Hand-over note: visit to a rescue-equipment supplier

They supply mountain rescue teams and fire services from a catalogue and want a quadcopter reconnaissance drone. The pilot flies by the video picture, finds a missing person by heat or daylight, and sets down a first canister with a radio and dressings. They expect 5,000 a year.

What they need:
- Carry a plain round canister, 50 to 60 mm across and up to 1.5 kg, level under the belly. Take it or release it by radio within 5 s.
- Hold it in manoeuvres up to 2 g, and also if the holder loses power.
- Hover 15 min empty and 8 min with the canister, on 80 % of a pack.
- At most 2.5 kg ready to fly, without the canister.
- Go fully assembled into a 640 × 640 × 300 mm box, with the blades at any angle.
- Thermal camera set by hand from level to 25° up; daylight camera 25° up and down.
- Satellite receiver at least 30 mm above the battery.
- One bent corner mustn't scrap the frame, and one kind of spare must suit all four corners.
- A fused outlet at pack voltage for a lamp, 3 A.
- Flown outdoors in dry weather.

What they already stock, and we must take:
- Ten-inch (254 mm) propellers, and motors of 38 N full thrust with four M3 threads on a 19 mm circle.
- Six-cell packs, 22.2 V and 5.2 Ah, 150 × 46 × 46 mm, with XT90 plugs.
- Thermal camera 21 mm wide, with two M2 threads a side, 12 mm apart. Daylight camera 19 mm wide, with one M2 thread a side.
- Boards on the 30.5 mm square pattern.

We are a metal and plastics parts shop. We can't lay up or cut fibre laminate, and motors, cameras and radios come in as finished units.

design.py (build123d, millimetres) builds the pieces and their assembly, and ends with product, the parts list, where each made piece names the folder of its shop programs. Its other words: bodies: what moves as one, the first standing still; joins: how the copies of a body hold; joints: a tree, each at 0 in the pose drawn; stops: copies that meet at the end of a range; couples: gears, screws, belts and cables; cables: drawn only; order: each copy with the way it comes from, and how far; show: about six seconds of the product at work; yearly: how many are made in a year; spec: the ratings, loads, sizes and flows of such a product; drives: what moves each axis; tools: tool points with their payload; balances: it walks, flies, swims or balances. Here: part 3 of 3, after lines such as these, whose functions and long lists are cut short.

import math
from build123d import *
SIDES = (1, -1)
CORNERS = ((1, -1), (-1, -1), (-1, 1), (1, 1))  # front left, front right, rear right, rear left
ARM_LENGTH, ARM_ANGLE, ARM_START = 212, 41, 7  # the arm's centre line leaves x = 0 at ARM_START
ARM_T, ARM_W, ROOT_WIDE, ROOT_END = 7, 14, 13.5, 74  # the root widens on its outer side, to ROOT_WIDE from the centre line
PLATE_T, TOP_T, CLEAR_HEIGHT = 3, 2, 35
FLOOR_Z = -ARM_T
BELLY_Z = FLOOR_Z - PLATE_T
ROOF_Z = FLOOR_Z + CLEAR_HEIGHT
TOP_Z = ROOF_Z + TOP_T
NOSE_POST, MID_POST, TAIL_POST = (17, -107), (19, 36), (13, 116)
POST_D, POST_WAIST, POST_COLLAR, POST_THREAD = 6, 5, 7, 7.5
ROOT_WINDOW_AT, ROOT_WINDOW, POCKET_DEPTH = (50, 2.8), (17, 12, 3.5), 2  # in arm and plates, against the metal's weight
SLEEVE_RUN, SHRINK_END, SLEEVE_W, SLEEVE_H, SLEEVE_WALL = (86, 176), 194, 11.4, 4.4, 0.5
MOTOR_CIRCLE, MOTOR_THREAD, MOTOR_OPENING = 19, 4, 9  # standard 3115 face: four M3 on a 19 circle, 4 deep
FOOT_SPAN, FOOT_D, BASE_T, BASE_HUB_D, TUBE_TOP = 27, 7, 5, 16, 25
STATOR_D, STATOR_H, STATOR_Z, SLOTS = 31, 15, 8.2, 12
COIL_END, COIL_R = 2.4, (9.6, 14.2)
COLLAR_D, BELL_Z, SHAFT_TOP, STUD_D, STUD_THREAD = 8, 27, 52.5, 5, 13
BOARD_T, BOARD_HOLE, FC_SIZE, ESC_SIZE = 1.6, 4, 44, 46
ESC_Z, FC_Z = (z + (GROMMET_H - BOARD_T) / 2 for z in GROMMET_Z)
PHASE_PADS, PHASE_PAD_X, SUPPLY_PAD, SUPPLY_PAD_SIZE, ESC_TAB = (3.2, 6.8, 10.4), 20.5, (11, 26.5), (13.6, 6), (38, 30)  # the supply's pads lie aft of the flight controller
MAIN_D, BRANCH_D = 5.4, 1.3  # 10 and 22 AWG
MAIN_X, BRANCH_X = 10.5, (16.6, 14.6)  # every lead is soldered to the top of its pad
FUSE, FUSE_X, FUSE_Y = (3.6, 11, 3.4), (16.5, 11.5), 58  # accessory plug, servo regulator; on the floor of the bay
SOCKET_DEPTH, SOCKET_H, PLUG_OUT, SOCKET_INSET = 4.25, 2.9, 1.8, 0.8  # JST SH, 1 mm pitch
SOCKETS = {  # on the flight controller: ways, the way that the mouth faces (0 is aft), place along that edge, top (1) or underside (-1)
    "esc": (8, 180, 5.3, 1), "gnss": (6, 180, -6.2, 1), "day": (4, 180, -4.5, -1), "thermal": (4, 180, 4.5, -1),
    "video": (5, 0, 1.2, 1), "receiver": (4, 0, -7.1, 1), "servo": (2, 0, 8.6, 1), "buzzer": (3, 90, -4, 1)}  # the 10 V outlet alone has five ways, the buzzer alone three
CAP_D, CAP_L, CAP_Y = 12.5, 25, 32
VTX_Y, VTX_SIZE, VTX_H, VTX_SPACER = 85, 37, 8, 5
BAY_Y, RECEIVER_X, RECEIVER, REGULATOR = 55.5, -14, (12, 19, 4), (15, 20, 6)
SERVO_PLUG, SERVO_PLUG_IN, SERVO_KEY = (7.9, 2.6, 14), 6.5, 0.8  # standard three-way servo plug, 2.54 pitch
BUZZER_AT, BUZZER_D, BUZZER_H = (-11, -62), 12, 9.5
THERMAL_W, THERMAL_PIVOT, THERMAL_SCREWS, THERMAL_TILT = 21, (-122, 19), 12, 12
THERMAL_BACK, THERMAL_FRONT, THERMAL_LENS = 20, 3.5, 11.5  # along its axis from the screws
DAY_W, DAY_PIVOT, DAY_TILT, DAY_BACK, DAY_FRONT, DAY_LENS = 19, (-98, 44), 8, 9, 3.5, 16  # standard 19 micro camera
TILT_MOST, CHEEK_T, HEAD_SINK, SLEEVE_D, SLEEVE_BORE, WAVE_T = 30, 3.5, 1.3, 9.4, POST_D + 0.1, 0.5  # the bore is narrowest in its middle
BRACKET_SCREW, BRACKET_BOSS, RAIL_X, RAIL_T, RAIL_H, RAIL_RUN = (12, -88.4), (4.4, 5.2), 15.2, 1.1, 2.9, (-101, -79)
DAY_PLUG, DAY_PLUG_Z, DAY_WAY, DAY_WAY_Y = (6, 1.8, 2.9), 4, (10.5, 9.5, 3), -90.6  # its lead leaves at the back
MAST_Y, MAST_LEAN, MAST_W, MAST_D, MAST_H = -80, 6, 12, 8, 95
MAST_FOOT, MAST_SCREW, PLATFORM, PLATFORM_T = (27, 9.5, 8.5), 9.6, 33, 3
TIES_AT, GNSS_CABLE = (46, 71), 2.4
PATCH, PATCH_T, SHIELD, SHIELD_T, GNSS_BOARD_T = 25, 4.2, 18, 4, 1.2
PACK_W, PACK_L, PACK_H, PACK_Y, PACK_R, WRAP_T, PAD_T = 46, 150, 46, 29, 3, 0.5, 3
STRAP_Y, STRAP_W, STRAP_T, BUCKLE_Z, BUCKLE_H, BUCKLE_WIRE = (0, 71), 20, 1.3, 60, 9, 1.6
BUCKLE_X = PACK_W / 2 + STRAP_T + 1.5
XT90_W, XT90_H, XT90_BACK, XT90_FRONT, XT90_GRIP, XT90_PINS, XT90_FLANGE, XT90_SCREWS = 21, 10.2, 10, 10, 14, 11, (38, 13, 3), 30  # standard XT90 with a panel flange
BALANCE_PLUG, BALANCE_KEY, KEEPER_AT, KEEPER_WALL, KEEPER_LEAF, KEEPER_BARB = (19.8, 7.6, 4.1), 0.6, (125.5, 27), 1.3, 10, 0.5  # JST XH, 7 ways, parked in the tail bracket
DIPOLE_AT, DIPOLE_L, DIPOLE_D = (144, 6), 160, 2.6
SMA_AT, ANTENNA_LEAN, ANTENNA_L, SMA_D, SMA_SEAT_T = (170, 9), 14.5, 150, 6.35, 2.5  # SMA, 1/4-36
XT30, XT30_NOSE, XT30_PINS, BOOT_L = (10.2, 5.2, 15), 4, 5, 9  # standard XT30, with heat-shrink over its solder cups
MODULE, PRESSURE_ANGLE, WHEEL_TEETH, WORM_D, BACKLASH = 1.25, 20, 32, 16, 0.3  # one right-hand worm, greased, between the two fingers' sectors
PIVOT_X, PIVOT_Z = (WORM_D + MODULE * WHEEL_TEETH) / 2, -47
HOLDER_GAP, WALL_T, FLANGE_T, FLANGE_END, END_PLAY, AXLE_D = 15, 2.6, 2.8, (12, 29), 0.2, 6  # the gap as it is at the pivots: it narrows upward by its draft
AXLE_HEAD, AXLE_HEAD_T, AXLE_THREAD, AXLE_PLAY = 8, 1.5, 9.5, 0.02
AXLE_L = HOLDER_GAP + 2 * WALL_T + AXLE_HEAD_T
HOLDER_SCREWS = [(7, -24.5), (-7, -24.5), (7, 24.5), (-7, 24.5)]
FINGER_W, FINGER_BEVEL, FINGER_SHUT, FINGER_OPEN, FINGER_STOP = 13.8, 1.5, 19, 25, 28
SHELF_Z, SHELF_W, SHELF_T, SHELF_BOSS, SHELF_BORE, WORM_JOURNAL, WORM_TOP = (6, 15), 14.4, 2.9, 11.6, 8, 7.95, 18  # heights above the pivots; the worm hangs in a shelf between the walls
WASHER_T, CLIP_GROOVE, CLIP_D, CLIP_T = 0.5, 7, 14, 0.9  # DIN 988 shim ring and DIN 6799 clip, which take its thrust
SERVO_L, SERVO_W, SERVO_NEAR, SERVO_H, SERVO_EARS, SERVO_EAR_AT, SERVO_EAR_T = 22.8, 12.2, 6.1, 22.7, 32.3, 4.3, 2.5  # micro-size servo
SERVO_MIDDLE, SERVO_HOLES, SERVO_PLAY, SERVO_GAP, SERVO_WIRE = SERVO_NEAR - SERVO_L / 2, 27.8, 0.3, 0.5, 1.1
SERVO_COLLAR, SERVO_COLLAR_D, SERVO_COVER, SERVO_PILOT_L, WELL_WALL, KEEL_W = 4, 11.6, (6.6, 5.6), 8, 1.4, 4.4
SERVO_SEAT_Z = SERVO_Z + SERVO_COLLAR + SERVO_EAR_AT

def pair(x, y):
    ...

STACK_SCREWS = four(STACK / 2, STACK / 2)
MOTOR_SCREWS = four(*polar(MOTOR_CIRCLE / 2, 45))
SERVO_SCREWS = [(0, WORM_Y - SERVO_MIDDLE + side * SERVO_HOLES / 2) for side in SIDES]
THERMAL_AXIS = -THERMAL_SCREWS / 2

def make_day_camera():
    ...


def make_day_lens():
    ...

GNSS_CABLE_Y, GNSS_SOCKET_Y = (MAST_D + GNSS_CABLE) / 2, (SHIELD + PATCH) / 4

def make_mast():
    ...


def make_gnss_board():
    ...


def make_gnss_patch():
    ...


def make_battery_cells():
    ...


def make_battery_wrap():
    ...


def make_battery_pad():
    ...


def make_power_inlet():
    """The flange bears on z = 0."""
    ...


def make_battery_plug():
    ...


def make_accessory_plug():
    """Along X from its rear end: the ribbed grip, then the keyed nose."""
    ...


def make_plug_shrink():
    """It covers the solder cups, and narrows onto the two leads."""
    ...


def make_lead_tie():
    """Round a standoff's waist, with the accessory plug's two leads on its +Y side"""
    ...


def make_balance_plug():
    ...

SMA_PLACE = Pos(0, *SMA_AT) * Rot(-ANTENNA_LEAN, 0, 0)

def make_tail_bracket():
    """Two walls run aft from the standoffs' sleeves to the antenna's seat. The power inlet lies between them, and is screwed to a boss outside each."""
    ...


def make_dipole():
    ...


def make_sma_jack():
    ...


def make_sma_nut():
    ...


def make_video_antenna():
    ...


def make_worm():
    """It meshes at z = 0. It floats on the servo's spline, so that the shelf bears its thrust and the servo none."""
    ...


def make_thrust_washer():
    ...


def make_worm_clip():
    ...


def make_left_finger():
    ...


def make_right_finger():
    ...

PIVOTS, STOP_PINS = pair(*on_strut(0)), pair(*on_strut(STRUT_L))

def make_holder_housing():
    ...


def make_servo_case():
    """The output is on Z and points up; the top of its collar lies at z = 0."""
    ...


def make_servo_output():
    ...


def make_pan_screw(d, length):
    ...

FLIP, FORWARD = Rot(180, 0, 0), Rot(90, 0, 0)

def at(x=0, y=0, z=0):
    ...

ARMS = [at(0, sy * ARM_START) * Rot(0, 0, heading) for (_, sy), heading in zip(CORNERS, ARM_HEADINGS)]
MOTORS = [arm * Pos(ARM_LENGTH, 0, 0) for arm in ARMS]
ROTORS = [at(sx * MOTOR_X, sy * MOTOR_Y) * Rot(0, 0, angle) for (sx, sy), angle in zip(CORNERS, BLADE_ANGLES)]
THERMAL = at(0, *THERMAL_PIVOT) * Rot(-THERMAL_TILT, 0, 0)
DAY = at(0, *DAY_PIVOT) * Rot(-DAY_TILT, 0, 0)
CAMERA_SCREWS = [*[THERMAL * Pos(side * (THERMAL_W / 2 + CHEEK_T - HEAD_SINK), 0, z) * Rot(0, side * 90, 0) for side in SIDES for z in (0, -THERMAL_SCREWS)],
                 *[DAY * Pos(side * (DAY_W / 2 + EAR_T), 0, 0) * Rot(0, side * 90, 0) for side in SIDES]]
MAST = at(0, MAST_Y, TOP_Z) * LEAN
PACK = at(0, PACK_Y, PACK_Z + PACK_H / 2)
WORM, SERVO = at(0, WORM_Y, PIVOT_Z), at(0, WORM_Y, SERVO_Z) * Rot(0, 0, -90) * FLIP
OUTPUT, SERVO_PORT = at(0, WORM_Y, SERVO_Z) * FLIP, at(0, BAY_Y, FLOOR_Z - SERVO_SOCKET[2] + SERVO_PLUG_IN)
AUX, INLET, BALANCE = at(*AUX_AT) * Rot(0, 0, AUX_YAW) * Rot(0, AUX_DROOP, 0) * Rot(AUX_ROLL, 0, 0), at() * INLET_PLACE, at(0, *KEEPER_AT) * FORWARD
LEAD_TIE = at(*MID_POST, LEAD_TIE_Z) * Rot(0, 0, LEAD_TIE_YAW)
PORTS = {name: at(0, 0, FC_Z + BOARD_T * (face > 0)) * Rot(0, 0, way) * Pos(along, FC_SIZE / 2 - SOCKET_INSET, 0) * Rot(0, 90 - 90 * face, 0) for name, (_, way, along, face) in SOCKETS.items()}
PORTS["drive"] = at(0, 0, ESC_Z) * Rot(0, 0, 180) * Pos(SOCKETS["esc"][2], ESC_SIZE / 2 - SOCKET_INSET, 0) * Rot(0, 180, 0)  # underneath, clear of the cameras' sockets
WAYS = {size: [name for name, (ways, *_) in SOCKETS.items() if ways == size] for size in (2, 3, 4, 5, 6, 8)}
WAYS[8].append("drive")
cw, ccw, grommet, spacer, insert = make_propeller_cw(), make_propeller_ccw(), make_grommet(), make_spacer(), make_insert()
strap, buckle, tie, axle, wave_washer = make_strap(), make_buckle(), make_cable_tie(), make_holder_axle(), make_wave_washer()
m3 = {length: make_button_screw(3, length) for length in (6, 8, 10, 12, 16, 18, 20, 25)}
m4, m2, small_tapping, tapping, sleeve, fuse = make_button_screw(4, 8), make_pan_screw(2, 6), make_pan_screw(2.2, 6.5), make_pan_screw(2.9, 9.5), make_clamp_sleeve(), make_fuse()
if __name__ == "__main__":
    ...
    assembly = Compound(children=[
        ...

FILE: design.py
        *[at(x, y, ROOF_Z) * FLIP * small_tapping for x, y in pair(*BRACKET_SCREW)],  # Bracket screw
        DAY * make_day_camera(),  # Day camera-1
        DAY * Pos(0, 1 - DAY_LENS, 0) * make_day_lens(),  # Day lens-1
        *[place * wave_washer for place in CAMERA_SCREWS],  # Wave washer
        *[place * Pos(0, 0, WAVE_T) * m2 for place in CAMERA_SCREWS],  # Camera screw
        at(0, MAST_Y, TOP_Z) * make_mast(),  # Mast-1
        *[at(x, y, TOP_Z) * FLIP * insert for x, y in pair(MAST_SCREW, MAST_Y)],  # Insert
        *[at(x, y, ROOF_Z) * FLIP * m3[8] for x, y in pair(MAST_SCREW, MAST_Y)],  # Mast screw
        *[MAST * Pos(0, 0, z) * tie for z in TIES_AT],  # Cable tie
        MAST * Pos(0, 0, MAST_H) * make_gnss_board(),  # GNSS board-1
        MAST * Pos(0, 0, MAST_H + SHIELD_T + GNSS_BOARD_T) * make_gnss_patch(),  # GNSS patch-1
        at() * make_tail_bracket(),  # Tail bracket-1
        at(0, *DIPOLE_AT) * make_dipole(),  # Control antenna-1
        at() * SMA_PLACE * make_sma_jack(),  # SMA jack-1
        at() * SMA_PLACE * make_sma_nut(),  # SMA nut-1
        at() * SMA_PLACE * make_video_antenna(),  # Video antenna-1
        INLET * make_power_inlet(),  # Power inlet-1
        *[INLET * Pos(side * XT90_SCREWS / 2, 0, XT90_FLANGE[2]) * tapping for side in SIDES],  # Inlet screw
        INLET * Pos(0, 0, XT90_FRONT) * make_battery_plug(),  # Battery plug-1
        AUX * make_accessory_plug(),  # Accessory plug-1
        AUX * make_plug_shrink(),  # Plug shrink-1
        LEAD_TIE * make_lead_tie(),  # Lead tie-1
        at(z=TOP_Z) * make_battery_pad(),  # Battery pad-1
        PACK * make_battery_cells(),  # Battery cells-1
        PACK * make_battery_wrap(),  # Battery wrap-1
        BALANCE * make_balance_plug(),  # Balance plug-1
        *[at(0, y) * strap for y in STRAP_Y],  # Strap
        *[at(BUCKLE_X, y, BUCKLE_Z) * buckle for y in STRAP_Y],  # Buckle
        at() * make_holder_housing(),  # Holder housing-1
        *[at(x, y, BELLY_Z - FLANGE_T) * FLIP * m3[10] for x, y in HOLDER_SCREWS],  # Holder screw
        SERVO * make_servo_case(),  # Servo case-1
        OUTPUT * make_servo_output(),  # Servo output-1
        at(*SERVO_SCREWS[0], SERVO_SEAT_Z + SERVO_EAR_T) * make_pan_screw(2.2, 9.5),  # Servo screw-1
        WORM * make_worm(),  # Worm-1
        WORM * Pos(0, 0, SHELF_Z[1]) * make_thrust_washer(),  # Thrust washer-1
        WORM * Pos(0, 0, SHELF_Z[1] + WASHER_T) * make_worm_clip(),  # Worm clip-1
        at(PIVOT_X, 0, PIVOT_Z) * make_left_finger(),  # Left finger-1
        at(-PIVOT_X, 0, PIVOT_Z) * make_right_finger(),  # Right finger-1
        *[at(x, WALL_T + AXLE_HEAD_T, z) * FORWARD * Rot(0, 0, 30) * axle for x, z in PIVOTS + STOP_PINS],  # Holder axle
        *[at(x, -HOLDER_GAP - WALL_T, z) * FORWARD * m4 for x, z in PIVOTS],  # Axle screw
        *[at(x, -HOLDER_GAP - WALL_T, z) * FORWARD * m4 for x, z in STOP_PINS],  # Stop screw
    ])


# ---------------------------------------------------------------- product
def copies(name, *numbers):
    return [f"{name}-{n}" for n in numbers]


def every(name, count, first=1):
    return copies(name, *range(first, first + count))


def share(name, each, k):
    """The copies that belong to corner k, counted from 1."""
    return every(name, each, (k - 1) * each + 1)


def point(place, *xyz):
    return [round(v, 2) for v in (place * Pos(*xyz)).position]


def heading(place, *xyz):
    return [round(v, 3) for v in (place * Pos(*xyz)).position - place.position]


def made(name, material, finish, **more):
    return {name: {"folder": name.lower().replace(" ", "_"), "material": material, "finish": finish, **more}}


def bought(name, what, material, finish, grams, **more):
    return {name: {"bought": what, "material": material, "finish": finish, "grams": grams, **more}}


def standard(name, what, finish="blackened steel"):
    return {name: {"bought": what, "finish": finish}}

def thread(d, pitch, start, end, male=False):
    return {"male": male, "d": d, "pitch": pitch, "from": list(start), "to": list(end)}


def post_threads(length):
    return [thread(3, 0.5, (0, 0, 0), (0, 0, POST_THREAD)), thread(3, 0.5, (0, 0, length), (0, 0, length - POST_THREAD))]


def side_threads(width, heights):
    return [thread(2, 0.4, (side * width / 2, 0, z), (side * (width / 2 - 4.5), 0, z)) for side in SIDES for z in heights]


PLATE_STOCK, ARM_STOCK = "aluminium 6061-T6", "aluminium 7075-T6"
TOUGH, STIFF = "PA6", "PA6-GF30"
MOULDED, BLACK, ANODISED = "#232324 plastic", "black plastic", "black anodised"
MOTOR_UNIT, AUX_UNIT = "brushless outrunner motor 3115, 900 KV, 6S, 65 A, M5 shaft, balanced", "XT30 plug, female, on a pigtail with heat-shrink"
SERVO_UNIT = "micro winch servo 22.8 x 12.2, 18 g, digital with stall cut-out, 5 turns, metal gears, 21-tooth spline, 0.5 N m and 60 rpm at 6 V"
THERMAL_UNIT, DAY_UNIT = "thermal camera core 21 mm, 640 x 512, 9.1 mm lens, composite video, 5 V 1.2 W", "FPV micro camera 19 mm, composite video, 5 V 1 W"
GNSS_UNIT, STRAP_UNIT = "GNSS module with compass and 25 mm patch, 5 V 0.3 W", "hook-and-loop strap 20 x 300, webbing with steel buckle"
PACK_UNIT = "lithium polymer flight battery 6S 22.2 V 5200 mAh 50C, with XT90 and 50 mm balance lead"

PIECES = {
    **made("Bottom plate", PLATE_STOCK, ANODISED), **made("Mid plate", PLATE_STOCK, ANODISED), **made("Top plate", PLATE_STOCK, ANODISED), **made("Arm", ARM_STOCK, ANODISED), **made("Leg", PLATE_STOCK, ANODISED),
    **made("Clamp sleeve", "stainless steel 303", "stainless steel"),
    **made("Long standoff", "aluminium 6061-T6", ANODISED, threads=post_threads(CLEAR_HEIGHT)),
    **made("Short standoff", "aluminium 6061-T6", ANODISED, threads=post_threads(ROOF_Z - PLATE_T)),
    **bought("Motor base", MOTOR_UNIT, "aluminium", ANODISED, 43, threads=[thread(3, 0.5, (x, y, 0), (x, y, MOTOR_THREAD)) for x, y in MOTOR_SCREWS]),
    **bought("Stator windings", MOTOR_UNIT, "copper", "copper", 20),
    **bought("Bell", MOTOR_UNIT, "steel", "#323335 paint", 47, threads=[thread(STUD_D, 0.8, (0, 0, SHAFT_TOP), (0, 0, SHAFT_TOP - STUD_THREAD), True)]),
    **{k: v for hand in ("CW", "CCW") for k, v in bought(f"Propeller {hand}", f"three-blade propeller 10 x 5 {hand}, 5 mm bore, balanced", "PA6-GF30", "#565658 plastic", 16).items()},
    **{k: v for name in ("Lead clamp", "Left cheek", "Right cheek", "Camera bracket", "Tail bracket") for k, v in made(name, TOUGH, MOULDED).items()},
    **{k: v for name in ("Mast", "Holder housing", "Left finger", "Right finger") for k, v in made(name, STIFF, MOULDED).items()},
    **made("Worm", "stainless steel 303", "stainless steel"),
    **made("Holder axle", "stainless steel 303", "stainless steel", threads=[thread(4, 0.7, (0, 0, AXLE_L), (0, 0, AXLE_L - AXLE_THREAD))]),
    **made("Battery pad", "rubber EPDM", "black rubber"), **made("Flight controller", "FR4", BLACK),
    **standard("Standoff screw", "ISO7380 M3x8"), **standard("Root screw", "ISO7380 M3x20"), **standard("Top screw", "ISO7380 M3x6"), **standard("Arm screw", "ISO7380 M3x16"),
    **standard("Motor screw", "ISO7380 M3x10"), **standard("Stack screw", "ISO7380 M3x25"), **standard("Transmitter screw", "ISO7380 M3x12"), **standard("Mast screw", "ISO7380 M3x8"),
    **standard("Holder screw", "ISO7380 M3x10"), **standard("Axle screw", "ISO7380 M4x8", "stainless steel"), **standard("Stop screw", "ISO7380 M4x8"),
    **standard("Camera screw", "ISO7045 M2x6"), **standard("Worm clip", "DIN6799 7"), **standard("Clamp screw", "ISO7380 M3x18"), **standard("Inlet screw", "TAPPING 2.9x9.5"),
    **standard("Bracket screw", "TAPPING 2.2x6.5"), **standard("Servo screw", "TAPPING 2.2x9.5"), **standard("Stack nut", "ISO4035 M3"), **standard("Lock nut", "ISO10511 M3"),
    **standard("Press nut", "CLINCH M3", "zinc steel"),
    **standard("Insert", "INSERT M3x6", "brass"), **standard("Wave washer", "DIN137 M2"),
    **bought("Braid", "braided polyester sleeving 8 mm, cut to length", "fabric", "#2b2b2c plastic", 0.7),
    **bought("Lead shrink", "PVC heat-shrink tube 12, cut to length", "PVC", BLACK, 0.3),
    **bought("Tape", "cloth harness tape 19 mm", "fabric", "#272728 plastic", 0.3),
    **bought("Propeller nut", "flanged nylon-insert lock nut M5, DIN 6926", "steel", "blackened steel", 2.1, threads=[thread(STUD_D, 0.8, (0, 0, 0), (0, 0, 7.6))]),
    **bought("Grommet", "silicone damping grommet M3 x 8 for a 4 mm board hole", "silicone", "#6b5560 rubber", 0.2),
    **bought("Speed controller", "four-channel brushless speed controller 6S, 80 A a channel, current sensor, 30.5 mm pattern", "FR4", BLACK, 24),
    **{k: v for ways in WAYS for kind in ("Socket", "Plug") for k, v in bought(f"{kind} {ways}-way", f"JST SH {kind.lower()}, {ways} ways", "PA6", "#e6dfcd plastic", 0.1).items()},
    **bought("Capacitor", "low-ESR electrolytic capacitor 1000 uF 35 V, 12.5 x 25", "aluminium", BLACK, 4.5),
    **bought("Accessory fuse", "wire-ended fuse 2.4 x 7, 5 A 125 V, in heat-shrink", "ceramic", BLACK, 0.4),
    **bought("Servo regulator", "step-down regulator module for a servo, 45 V in, set to 6 V, 3.4 A, short-circuit proof", "FR4", BLACK, 3),
    **bought("Video transmitter", "video transmitter 5.8 GHz with heat sink, 7 to 26 V 6 W, 30.5 mm pattern", "aluminium", ANODISED, 20, threads=[thread(3, 0.5, (x, y, 0), (x, y, VTX_H)) for x, y in STACK_SCREWS]),
    **bought("Spacer", "aluminium round spacer M3 x 5, plain, outside 6", "aluminium", ANODISED, 0.3),
    **bought("Receiver", "radio control receiver 915 MHz, 5 V 0.5 W", "FR4", BLACK, 1.5), **bought("Buzzer", "active buzzer 12 mm, 5 V 30 mA", "ABS", BLACK, 2),
    **bought("Thermal camera", THERMAL_UNIT, "aluminium", ANODISED, 28, threads=side_threads(THERMAL_W, (0, -THERMAL_SCREWS))), **bought("Thermal lens", THERMAL_UNIT, "germanium", "chrome", 0.5),
    **bought("Day camera", DAY_UNIT, "aluminium", ANODISED, 8.5, threads=side_threads(DAY_W, (0,))), **bought("Day lens", DAY_UNIT, "glass", "#3a3d42 plastic", 0.3),
    **{k: v for name in ("Cable tie", "Lead tie") for k, v in bought(name, "cable tie 2.5 x 100", "PA6", BLACK, 0.2).items()},
    **bought("GNSS board", GNSS_UNIT, "FR4", "#4a4a4b paint", 5), **bought("GNSS patch", GNSS_UNIT, "ceramic", "#c58a5a paint", 10),
    **bought("Control antenna", "T dipole antenna 915 MHz, 160 wide, with coax", "TPU", BLACK, 4),
    **bought("SMA jack", "SMA bulkhead jack with MMCX pigtail", "brass", "brass", 3, threads=[thread(SMA_D, 0.706, (0, 0, 8.5), (0, 0, -1), True)]),
    **bought("SMA nut", "panel nut 1/4-36", "brass", "brass", 0.4, threads=[thread(SMA_D, 0.706, (0, 0, 0), (0, 0, 2))]),
    **bought("Video antenna", "circularly polarised antenna 5.8 GHz, 150 long, SMA", "ABS", BLACK, 12, threads=[thread(SMA_D, 0.706, (0, 0, 3), (0, 0, 8.5))]),
    **bought("Power inlet", "XT90 panel plug, male, 90 A", "PA6", BLACK, 9), **bought("Battery plug", "XT90-S anti-spark plug, female, 90 A, on the battery's lead", "PA6", BLACK, 8),
    **bought("Accessory plug", AUX_UNIT, "PA6", "#d08f4a plastic", 1.2), **bought("Plug shrink", AUX_UNIT, "PVC", BLACK, 0.3),
    **bought("Balance plug", PACK_UNIT, "PA6", "white plastic", 0.6),
    **bought("Battery cells", PACK_UNIT, "lithium polymer", "#8c8d8f plastic", 740), **bought("Battery wrap", PACK_UNIT, "PVC", "#58595b plastic", 18),
    **bought("Strap", STRAP_UNIT, "fabric", "#1e1e1f plastic", 7), **bought("Buckle", STRAP_UNIT, "steel", "nickel", 1),
    **bought("Servo case", SERVO_UNIT, "PA6-GF30", BLACK, 17.3), **bought("Servo output", SERVO_UNIT, "brass", "brass", 0.7),
    **bought("Servo plug", "keyed three-way plug, 2.54 pitch, as it comes on the lead", "PA6", BLACK, 0.4),
    **bought("Thrust washer", "shim ring DIN 988 8 x 14 x 0.5", "steel", "steel", 0.4),
}

QUARTERS = (1, 2, 3, 4)
ROTOR_NAMES = ("front left rotor", "front right rotor", "rear right rotor", "rear left rotor")
PROPELLERS = ("Propeller CW-1", "Propeller CCW-1", "Propeller CW-2", "Propeller CCW-2")
PLUG_COPIES = {name: f"Plug {ways}-way-{k}" for ways, names in WAYS.items() for k, name in enumerate(names, 1)}
SOCKET_COPIES = {name: PLUG_COPIES[name].replace("Plug", "Socket") for name in SOCKETS}

BODIES = {
    "frame": ["Bottom plate-1"],
    **{name: [PROPELLERS[k - 1], f"Bell-{k}", f"Propeller nut-{k}"] for k, name in zip(QUARTERS, ROTOR_NAMES)},
    "thermal camera": ["Thermal camera-1", "Thermal lens-1", *every("Camera screw", 4), *every("Wave washer", 4)],
    "day camera": ["Day camera-1", "Day lens-1", *every("Camera screw", 2, 5), *every("Wave washer", 2, 5)],
    "worm": ["Servo output-1", "Worm-1", "Worm clip-1"], "left finger": ["Left finger-1"], "right finger": ["Right finger-1"],
}

JOINS = [
    *[[nut, "Bottom plate-1", "press"] for nut in every("Press nut", 12)],
    *[[tape, other, "glue"] for k in QUARTERS for tape in share("Tape", 2, k) for other in (f"Arm-{k}", f"Braid-{k}")],
    *[[share("Tape", 2, k)[1], f"Lead shrink-{k}", "glue"] for k in QUARTERS],  # shrunk on the leads, and the tape sticks to its end
    *[[grommet, board, "snap"] for k, board in ((1, "Speed controller-1"), (2, "Flight controller-1")) for grommet in share("Grommet", 4, k)],
    *[[copy, "Flight controller-1", "solder"] for copy in SOCKET_COPIES.values()], ["Socket 8-way-2", "Speed controller-1", "solder"],
    *[[copy, copy.replace("Plug", "Socket"), "press"] for copy in PLUG_COPIES.values()],  # they go in by hand and hold by friction
    ["Servo plug-1", "Servo regulator-1", "press"],  # its sprung contacts hold it
    ["Capacitor-1", "Mid plate-1", "glue"], *[[copy, "Bottom plate-1", "glue"] for copy in ("Receiver-1", "Buzzer-1", "Servo regulator-1", *every("Accessory fuse", 2))],
    *[[insert, "Mast-1", "press"] for insert in every("Insert", 2)],  # knurled, and melted in
    *[[tie, "Mast-1", "tie"] for tie in every("Cable tie", 2)], ["Lead tie-1", "Short standoff-4", "tie"], ["GNSS board-1", "Mast-1", "glue"],
    ["Control antenna-1", "Tail bracket-1", "snap"], ["Balance plug-1", "Tail bracket-1", "snap"],
    ["Battery plug-1", "Power inlet-1", "press"],  # its sprung contacts hold it
    ["Battery pad-1", "Top plate-1", "glue"], *[[strap, other, "tie"] for strap in every("Strap", 2) for other in ("Top plate-1", "Battery wrap-1")],  # buckled
]

GRIP_OPEN, GRIP_SHUT = -FINGER_OPEN * WHEEL_TEETH, FINGER_SHUT * WHEEL_TEETH
DAY_RANGE = [-TILT_MOST - DAY_TILT, TILT_MOST - DAY_TILT]  # set by hand against the clamped faces' friction; at either stop its two screws bear in the ears
JOINTS = [
    *[{"name": name, "type": "hinge", "on": "frame", "moves": name, "at": point(place, 0, 0, STATOR_Z), "axis": [0, 0, 1]} for name, place in zip(ROTOR_NAMES, ROTORS)],
    {"name": "thermal tilt", "type": "hinge", "on": "frame", "moves": "thermal camera", "at": point(THERMAL, 0, 0, 0), "axis": [-1, 0, 0], "range": [-THERMAL_TILT, TILT_MOST - THERMAL_TILT],
     "holds_by": ["Camera screw-2", "Left cheek-1"]},
    {"name": "day tilt", "type": "hinge", "on": "frame", "moves": "day camera", "at": point(DAY, 0, 0, 0), "axis": [-1, 0, 0], "range": DAY_RANGE,
     "holds_by": ["Camera screw-5", "Camera bracket-1"]},
    {"name": "grip", "type": "hinge", "on": "frame", "moves": "worm", "at": point(WORM, 0, 0, sum(SHELF_Z) / 2), "axis": [0, 0, -1], "range": [GRIP_OPEN, GRIP_SHUT]},
    *[{"name": name, "type": "hinge", "on": "frame", "moves": name, "at": point(at(), side * PIVOT_X, -HOLDER_GAP / 2, PIVOT_Z), "axis": [0, 1, 0]} for name, side in (("left finger", 1), ("right finger", -1))],
]

TOP, BELOW, FRONT, BEHIND, LEFT, RIGHT = [0, 0, 1], [0, 0, -1], [0, -1, 0], [0, 1, 0], [1, 0, 0], [-1, 0, 0]


def put(what, way=None, travel=40):
    return {"put": [what] if isinstance(what, str) else what, **({"from": way, "travel": travel} if way else {})}


def group(name, *steps):
    return {"group": name, "steps": list(steps)}


def camera_screws(way, *numbers):
    return [put(copies(name, *numbers), way) for name in ("Wave washer", "Camera screw")]


# Every screw that goes into metal without a lock nut gets medium thread lock, which the steps leave out
# Each fuse comes on the lead of its plug or regulator, with a tail of 35, and lies loose until the speed controller is on. Every lead is soldered to the top
# of its pad before the flight controller goes on: first those tails and their returns; then the fuses are glued down, and the other leads follow
ORDER = [
    put("Bottom plate-1"), put(every("Press nut", 8), BELOW), put(every("Press nut", 4, 9), TOP),
    *[put(arm, TOP) for arm in every("Arm", 4)],
    group("mid plate", put("Mid plate-1"), put(every("Stack screw", 4), BELOW), put(every("Stack nut", 4), TOP)), put("@mid plate", TOP),
    put(every("Arm screw", 4), TOP),
    put(every("Leg", 4), BELOW), put(every("Root screw", 4), BELOW), put(every("Short standoff", 4), TOP), put(every("Standoff screw", 4), BELOW), put(every("Long standoff", 4), TOP),
    *[put([f"Motor base-{k}", f"Stator windings-{k}", f"Bell-{k}"], TOP) for k in QUARTERS], put(every("Motor screw", 16), BELOW),
    *[put(f"Lead shrink-{k}", heading(arm, -1, 0, 0), 20) for k, arm in zip(QUARTERS, ARMS)], put(every("Braid", 4), TOP), {"put": every("Tape", 8), "in_place": "wound"},
    put(every("Lead clamp", 4), TOP), put(every("Clamp sleeve", 4), TOP), put(every("Clamp screw", 4), TOP),
    put(["Receiver-1", "Buzzer-1", "Servo regulator-1"], TOP),
    put(every("Spacer", 4), TOP), put("Video transmitter-1", TOP), put(every("Transmitter screw", 4), BELOW),
    group("tail", put("Tail bracket-1"), put("Power inlet-1", heading(INLET, 0, 0, 1)), put(every("Inlet screw", 2), heading(INLET, 0, 0, 1)),
          put("SMA jack-1", heading(SMA_PLACE, 0, 0, -1)), put("SMA nut-1", heading(SMA_PLACE, 0, 0, 1)), put("Control antenna-1", BELOW)),
    put("@tail", TOP, 50),
    group("speed controller", put("Speed controller-1"), put("Socket 8-way-2", BELOW), put(share("Grommet", 4, 1), TOP)), put("@speed controller", TOP),
    put(every("Accessory fuse", 2), TOP), put(["Accessory plug-1", "Plug shrink-1"], TOP), {"put": ["Lead tie-1"], "in_place": "tied"}, put("Capacitor-1", TOP),
    group("flight controller", put("Flight controller-1"), *[put([copy for name, copy in SOCKET_COPIES.items() if SOCKETS[name][3] == face], [0, 0, face]) for face in SIDES], put(share("Grommet", 4, 2), TOP)),
    put("@flight controller", TOP), put(every("Lock nut", 4), TOP),
    *[put(copy, heading(PORTS[name], 0, 1, 0), 8) for name, copy in PLUG_COPIES.items()],
    group("nose", put(["Thermal camera-1", "Thermal lens-1"]), put("Left cheek-1", LEFT), *camera_screws(LEFT, 1, 2), put("Right cheek-1", RIGHT), *camera_screws(RIGHT, 3, 4)),
    put("@nose", TOP, 50),
    group("mast", put("Mast-1"), put(every("Insert", 2), BELOW), put(["GNSS board-1", "GNSS patch-1"], TOP), {"put": every("Cable tie", 2), "in_place": "tied"}),
    group("top", put("Top plate-1"), put("Camera bracket-1", TOP), put(every("Bracket screw", 2), BELOW), put(["Day camera-1", "Day lens-1"], TOP), *camera_screws(LEFT, 5), *camera_screws(RIGHT, 6),
          put("@mast", TOP), put(every("Mast screw", 2), BELOW)),
    put("@top", TOP), put(every("Top screw", 8), TOP),
    group("holder", put("Holder housing-1"), put("Thrust washer-1", LEFT), put("Worm-1", BELOW), put("Worm clip-1", LEFT),
          put(["Servo case-1", "Servo output-1"], TOP), put("Servo screw-1", TOP), put("Left finger-1", LEFT), put("Right finger-1", RIGHT),
          put(every("Holder axle", 4), BEHIND), put(every("Axle screw", 2), FRONT), put(every("Stop screw", 2), FRONT)),
    put("@holder", BELOW), put(every("Holder screw", 4), BELOW), put("Servo plug-1", BELOW, 15),
    put("Video antenna-1", heading(SMA_PLACE, 0, 0, 1)), put("Battery pad-1", TOP), put(["Battery cells-1", "Battery wrap-1", "Balance plug-1"], TOP, 60),
    *[{"put": [f"Strap-{k}", f"Buckle-{k}"], "in_place": "threaded"} for k in (1, 2)],
    put(list(PROPELLERS), TOP), put(every("Propeller nut", 4), TOP), put("Battery plug-1", heading(INLET, 0, 0, 1), 20),
]


def stop(place, position, way, body="frame"):
    return [body, point(place, *position), heading(place, *way)]


def via(position, way):
    return stop(at(), position, way)


def from_port(name, aside=0):
    return stop(PORTS[name], (aside, PLUG_OUT, SOCKET_H / 2), (0, 1, 0))


def cable(d, colour, *stops):
    return {"d": d, "finish": f"{colour} rubber", "through": list(stops)}


def loom(d, pitch, colours, *stops):
    """Wires side by side along one way."""
    sides = [Vector(1, 0, 0)]
    for _, _, (x, y, _) in stops:
        side = Vector(y, -x, 0).normalized() if math.hypot(x, y) > 0.3 else sides[-1]
        sides.append(side if len(sides) == 1 or side.dot(sides[-1]) >= 0 else -side)
    return [cable(d, colour, *[[body, [round(v, 2) for v in Vector(*place) + side * pitch * (k - (len(colours) - 1) / 2)], way] for (body, place, way), side in zip(stops, sides[1:])])
            for k, colour in enumerate(colours)]


def harness(name, colours, *stops):
    """A loom from one of the flight controller's plugs. Its colours fill the ways from pin 1 on, which lies at the socket's +X end."""
    ways, *_, face = SOCKETS[name]
    return loom(0.8, 1, colours[::-face], from_port(name, (ways - len(colours)) / 2), *stops)


def motor_leads(arm, sx, sy):
    leads, along, d = [], (1, 0, 0), 2.7
    for lane, pad in zip((-1, 0, 1), PHASE_PADS):
        v = lane * sx * sy * 2.8
        leads.append(cable(d, "black", via((sx * PHASE_PAD_X, sy * pad, ESC_TOP + d / 2), (sx * 0.75, sy * 0.65, 0)), via((sx * (29.5 - 2.8 * lane), sy * (22 + 0.8 * lane), 9.5), (sx * 0.3, sy * 0.9, -0.3)),
                           stop(arm, (ROOT_WINDOW_AT[0], v, PLATE_T + 1.5), along), stop(arm, (ROOT_END, v, PLATE_T + 1.5), along), stop(arm, (SLEEVE_RUN[0], v, SLEEVE_H / 2), along),
                           stop(arm, (SHRINK_END - 1, v, SLEEVE_H / 2), along), stop(arm, (ARM_LENGTH - 11.5, v, STATOR_Z - COIL_END - 0.6), (1, 0, 0.9))))
    return leads


ESC_TOP, PACK_END, SIGNAL = ESC_Z + BOARD_T, PACK_Y + PACK_L / 2, ("red", "black", "yellow")
FUSE_FRONT, FUSE_BACK, FUSE_Z, REGULATOR_TOP = FUSE_Y - FUSE[1] / 2, FUSE_Y + FUSE[1] / 2, FLOOR_Z + FUSE[2] / 2, FLOOR_Z + REGULATOR[2]


def from_pad(x):
    """A branch lead leaves the top of its pad, and swings inboard of the standoff."""
    return *[via((x, y, ESC_TOP + 0.1 + BRANCH_D / 2), BEHIND) for y in (SUPPLY_PAD[1] - 2, ESC_TAB[1] - 0.5)], via((x - math.copysign(1.9, x), MID_POST[1], 8.4), (0, 1, -0.35))


def to_accessory(side):
    """A lead rises along the standoff through the tie, and arches over to its plug."""
    return stop(LEAD_TIE, (-side * BRANCH_D / 2, (POST_WAIST + BRANCH_D) / 2 - 0.1, 0), TOP), via((24.5 + side, 33 + side, 19), (1, -1.7, 0.3)), stop(AUX, (-BOOT_L, side * 0.8, 0), LEFT)


# Supply rails
#   22.2 V (25.2 full): battery, XT90, 10 AWG pair, speed controller and capacitor; 13 A in a hover, 28 A with the payload, 87 A at the four motors' rated torque
#     the flight controller holds the sum to the plug's 90 A, and 120 A for 10 s (2.5 g with the payload): single motors reach their peak to steer, never all four
#     the pack has no fuse or cut-off, which would stop the rotors in flight: the flight controller reads volts and amps, and warns by buzzer and video overlay
#   22.2 V, 0.6 A: speed controller, 8-way harness, 1.5 A fuse and surge diode (42 V at most) before the flight controller's two 60 V converters
#   22.2 V, 5 A: speed controller, first accessory fuse, XT30 accessory plug
#   6 V, 3.4 A: speed controller, second accessory fuse, servo regulator, for the servo alone
#   10 V, 1 A: step-down converter on the flight controller, for the video transmitter
#   5 V, 2 A (0.9 A used): step-down converter on the flight controller, for cameras and buzzer
#   4.5 V, 0.45 A: from 5 V or USB, each through its diode, for GNSS and receiver; 3.3 V, 0.3 A from it for the chips
# Loads
#   four motors, 65 A peak: one 80 A channel of the speed controller each, three 16 AWG leads; commutation by back-EMF, no brake or encoder
#   servo, 1 A until its stall cut-out acts, none to hold: its own lead and plug to the regulator, which passes on the timer's signal from socket "servo"; buzzer: transistor, socket "buzzer"
#   cameras: video switch, sockets "thermal" and "day"; video transmitter: overlay chip, socket "video", coax to the SMA jack
#   GNSS and compass: serial port and I2C, socket "gnss"; receiver: serial port, socket "receiver", coax to the dipole
#   stop: the radio's arming switch, through receiver and flight controller, stops all four channels; the XT90 isolates
CABLES = [
    *[lead for arm, corner in zip(ARMS, CORNERS) for lead in motor_leads(arm, *corner)],
    *[cable(MAIN_D, colour, via((side * MAIN_X, SUPPLY_PAD[1] - 2, ESC_TOP + 0.1 + MAIN_D / 2), BEHIND), via((side * MAIN_X, 62, 12), BEHIND), via((side * XT90_PINS / 2, 116, 10.6), BEHIND),
            stop(INLET, (side * XT90_PINS / 2, 0, -XT90_BACK), TOP)) for side, colour in zip(SIDES, SIGNAL)],
    *[cable(MAIN_D, colour, stop(INLET, (side * XT90_PINS / 2, 0, XT90_FRONT + XT90_GRIP), TOP), via((side * XT90_PINS / 2, 158, 52), TOP), via((side * XT90_PINS / 2, 141, 69), FRONT),
            via((side * XT90_PINS / 2, PACK_END, 69), FRONT)) for side, colour in zip(SIDES, SIGNAL)],
    *[cable(0.8, "grey", via((side * 5.2, SUPPLY_PAD[1] - 1, ESC_TOP + 0.5), BEHIND), via((side * 2.5, CAP_Y, ESC_TOP), BEHIND)) for side in SIDES],
    # The balance lead is 50 long and held at both ends; it would need 62 to reach a blade
    *[cable(1.3, "black", via((15.5 - 2.2 * k, PACK_END, 62 - 0.4 * k), BEHIND), via((16 - 2.3 * k, 120, 61 - 0.4 * k), (0, 1, -0.2)), via((12.5 - 2.4 * k, 129.5, 49), (-0.3, 0, -1)),
            stop(BALANCE, (7.5 - 2.5 * k, BALANCE_PLUG[1], 0), FRONT)) for k in range(7)],
    *[cable(BRANCH_D, "red", *from_pad(pad), via((x, 46, 3), (0, 1, -1.1)), via((x, FUSE_FRONT, FUSE_Z), (0, 1, -0.5))) for pad, x in zip(BRANCH_X, FUSE_X)],
    cable(BRANCH_D, "red", via((FUSE_X[0], FUSE_BACK, FUSE_Z), (0.6, 1, 0)), via((21.5, 66, -4), (1, 0, 0.4)), via((25, 60, 3), (0, -1, 1.2)), via((19, 45.5, 6), (0.2, -1, 0.3)), *to_accessory(1)),
    cable(BRANCH_D, "black", *from_pad(-BRANCH_X[0]), via((-12.5, 46, 4.2), (0.4, 1, -0.4)), via((-3, 54, 1), LEFT), via((12, 54, 1), LEFT), via((20, 49, 4), (0.6, -1, 0.3)),
          via((21.5, 43.5, 5.5), (0.4, -1, 0.5)), *to_accessory(-1)),
    cable(BRANCH_D, "red", via((FUSE_X[1], FUSE_BACK, FUSE_Z), BEHIND), via((6.5, 70, -4.8), RIGHT), via((2, BAY_Y + REGULATOR[1] / 2, -4.5), FRONT)),
    cable(BRANCH_D, "black", *from_pad(-BRANCH_X[1]), via((-9, 45, 4.8), (0.5, 1, -0.6)), via((-5.5, 49.5, REGULATOR_TOP), (0.4, 0.4, -1))),
    *loom(SERVO_WIRE, SERVO_WIRE, ("yellow", "red", "black"), stop(SERVO, (SERVO_NEAR - SERVO_L, 0, 4 - SERVO_COLLAR - SERVO_H), RIGHT), via((0, 13.2, -9.8), BELOW), via((0, 17.2, -13.8), BEHIND),
          via((0, 30, -13.8), BEHIND), via((0, BAY_Y - 6, -29), BEHIND), stop(SERVO_PORT, (0, 0, -SERVO_PLUG[2]), TOP)),
    # The speed controller's socket hangs upside down and has the same signals from pin 8 back, so that the harness lies flat
    *harness("esc", ("red", "black", "orange", "grey", "white", "white", "white", "white"), via((-SOCKETS["esc"][2], -31, 12.5), BELOW), stop(PORTS["drive"], (0, PLUG_OUT, SOCKET_H / 2), FRONT)),
    cable(GNSS_CABLE, "black", from_port("gnss"), via((2, -58, 17), FRONT), via((0, MAST_Y + 6.2, ROOF_Z), TOP), via((0, MAST_Y + 6.2, TOP_Z + MAST_FOOT[2]), TOP), stop(MAST, (0, GNSS_CABLE_Y, 20), TOP),
          stop(MAST, (0, GNSS_CABLE_Y, TIES_AT[1] + 3), TOP), stop(MAST, (0, GNSS_SOCKET_Y + 0.4, MAST_H - 4), TOP), stop(MAST, (0, GNSS_SOCKET_Y + 0.4, MAST_H + SHIELD_T - SOCKET_H), TOP)),
    # The day camera's lead sags under the top plate, and so has the slack for its whole tilt
    *harness("day", SIGNAL, via((4, -55, 8), (0, -1, -0.2)), via((2, -80, 7), (-0.1, -1, 0.4)), via((0, DAY_WAY_Y + 1.5, ROOF_Z), TOP), via((0, -84.6, 38.5), (0, 0.3, 1)), via((0, -84, 43.5), TOP),
          stop(DAY, (0, DAY_BACK + DAY_PLUG[1], DAY_PLUG_Z), FRONT, "day camera")),
    *harness("thermal", SIGNAL, via((-9, -26.5, 14.2), (-1, -0.2, 0)), via((-13, -32, 14), FRONT), via((-4, -55, 13), FRONT), via((-2, -82, 3), FRONT), stop(THERMAL, (0, THERMAL_BACK, THERMAL_AXIS), FRONT, "thermal camera")),
    *harness("video", (*SIGNAL, "green"), via((0, 55, 18.5), BEHIND), via((0, 61.5, 10), BELOW), via((0, 61.5, 4), BELOW), via((0, VTX_Y - VTX_SIZE / 2 - 1.5, FLOOR_Z + VTX_SPACER + 2.5), BEHIND)),
    *harness("receiver", (*SIGNAL, "white"), via((-11, 45, 19.5), (-0.3, 1, -0.1)), via((-16, BAY_Y, 10), BELOW), via((RECEIVER_X - 1, BAY_Y, FLOOR_Z + RECEIVER[2]), BELOW)),
    *harness("servo", SIGNAL[1:], via((5, 54, 18.5), BEHIND), via((5, 61.5, 10), BELOW), via((5, 61.5, REGULATOR_TOP), BELOW)),
    *harness("buzzer", SIGNAL[:2], via((-28, -12, 19.5), FRONT), via((-25, -42, 17), (0.3, -1, -0.2)), via((BUZZER_AT[0], BUZZER_AT[1] + 3.5, FLOOR_Z + BUZZER_H), BELOW)),
    cable(1.2, "black", via((RECEIVER_X + 4, BAY_Y + RECEIVER[1] / 2, FLOOR_Z + 2), BEHIND), via((-5, 105, FLOOR_Z + 2), BEHIND), via((-3, 126, 1), (0, 1, 0.4)), via((0, DIPOLE_AT[0] - 3.5, DIPOLE_AT[1]), BEHIND)),
    cable(1.8, "black", via((0, VTX_Y + VTX_SIZE / 2 + 3, FLOOR_Z + VTX_SPACER + 2.5), BEHIND), via((2, 140, -2), BEHIND), via((1, 160, -6), BEHIND), stop(at() * SMA_PLACE, (0, 0, -SMA_SEAT_T - 5), TOP)),
]


def spin(turns):
    return {name: 360 * turns * way for name, way in zip(ROTOR_NAMES, (-1, 1, -1, 1))}


product = {
    "name": "Ten-inch reconnaissance quadcopter",
    "yearly": 5000,
    "pieces": PIECES, "bodies": BODIES, "joins": JOINS, "joints": JOINTS, "order": ORDER, "cables": CABLES,
    "stops": [{"joint": "day tilt", "at": end, "between": ["Day camera-1", "Camera bracket-1"]} for end in DAY_RANGE],
    "couples": [{"follows": f"{name} finger", "drive": "grip", "ratio": side / WHEEL_TEETH, "between": [f"{name.title()} finger-1", "Worm-1"]} for name, side in (("left", 1), ("right", -1))],
    "drives": [
        *[{"joint": name, "by": [f"Motor base-{k}", f"Bell-{k}"], "rated": 0.35, "peak": 0.67, "speed": 14200 * 6} for k, name in zip(QUARTERS, ROTOR_NAMES)],
        {"joint": "grip", "by": ["Servo case-1", "Servo output-1"], "rated": 0.17, "peak": 0.5, "speed": 360}],
    "tools": [{"on": finger, "at": point(at(), side * (PIVOT_X - 3), -HOLDER_GAP / 2, PIVOT_Z - 51), "payload_kg": 0.75} for finger, side in (("Left finger-1", 1), ("Right finger-1", -1))],  # they share one load, which lies on their sloping inner faces
    "balances": True,  # it flies; on the ground it stands on four feet
    "show": [
        {"move": {"thermal tilt": 16, "day tilt": 20, "grip": GRIP_OPEN}, "seconds": 2.5},
        {"move": {"grip": GRIP_SHUT, **spin(2)}, "seconds": 4},
        {"move": spin(6), "seconds": 1.3, "steady": True},
        {"move": {"grip": 0, "thermal tilt": 0, "day tilt": 0, **spin(7)}, "seconds": 2}],
    "spec": {"grams": 2200, "volts": 22.2,
             "loads": [{"on": "Motor base-1", "newtons": 38, "way": TOP, "at": point(MOTORS[0], 0, 0, BASE_T)}]},  # one rotor's full thrust
}
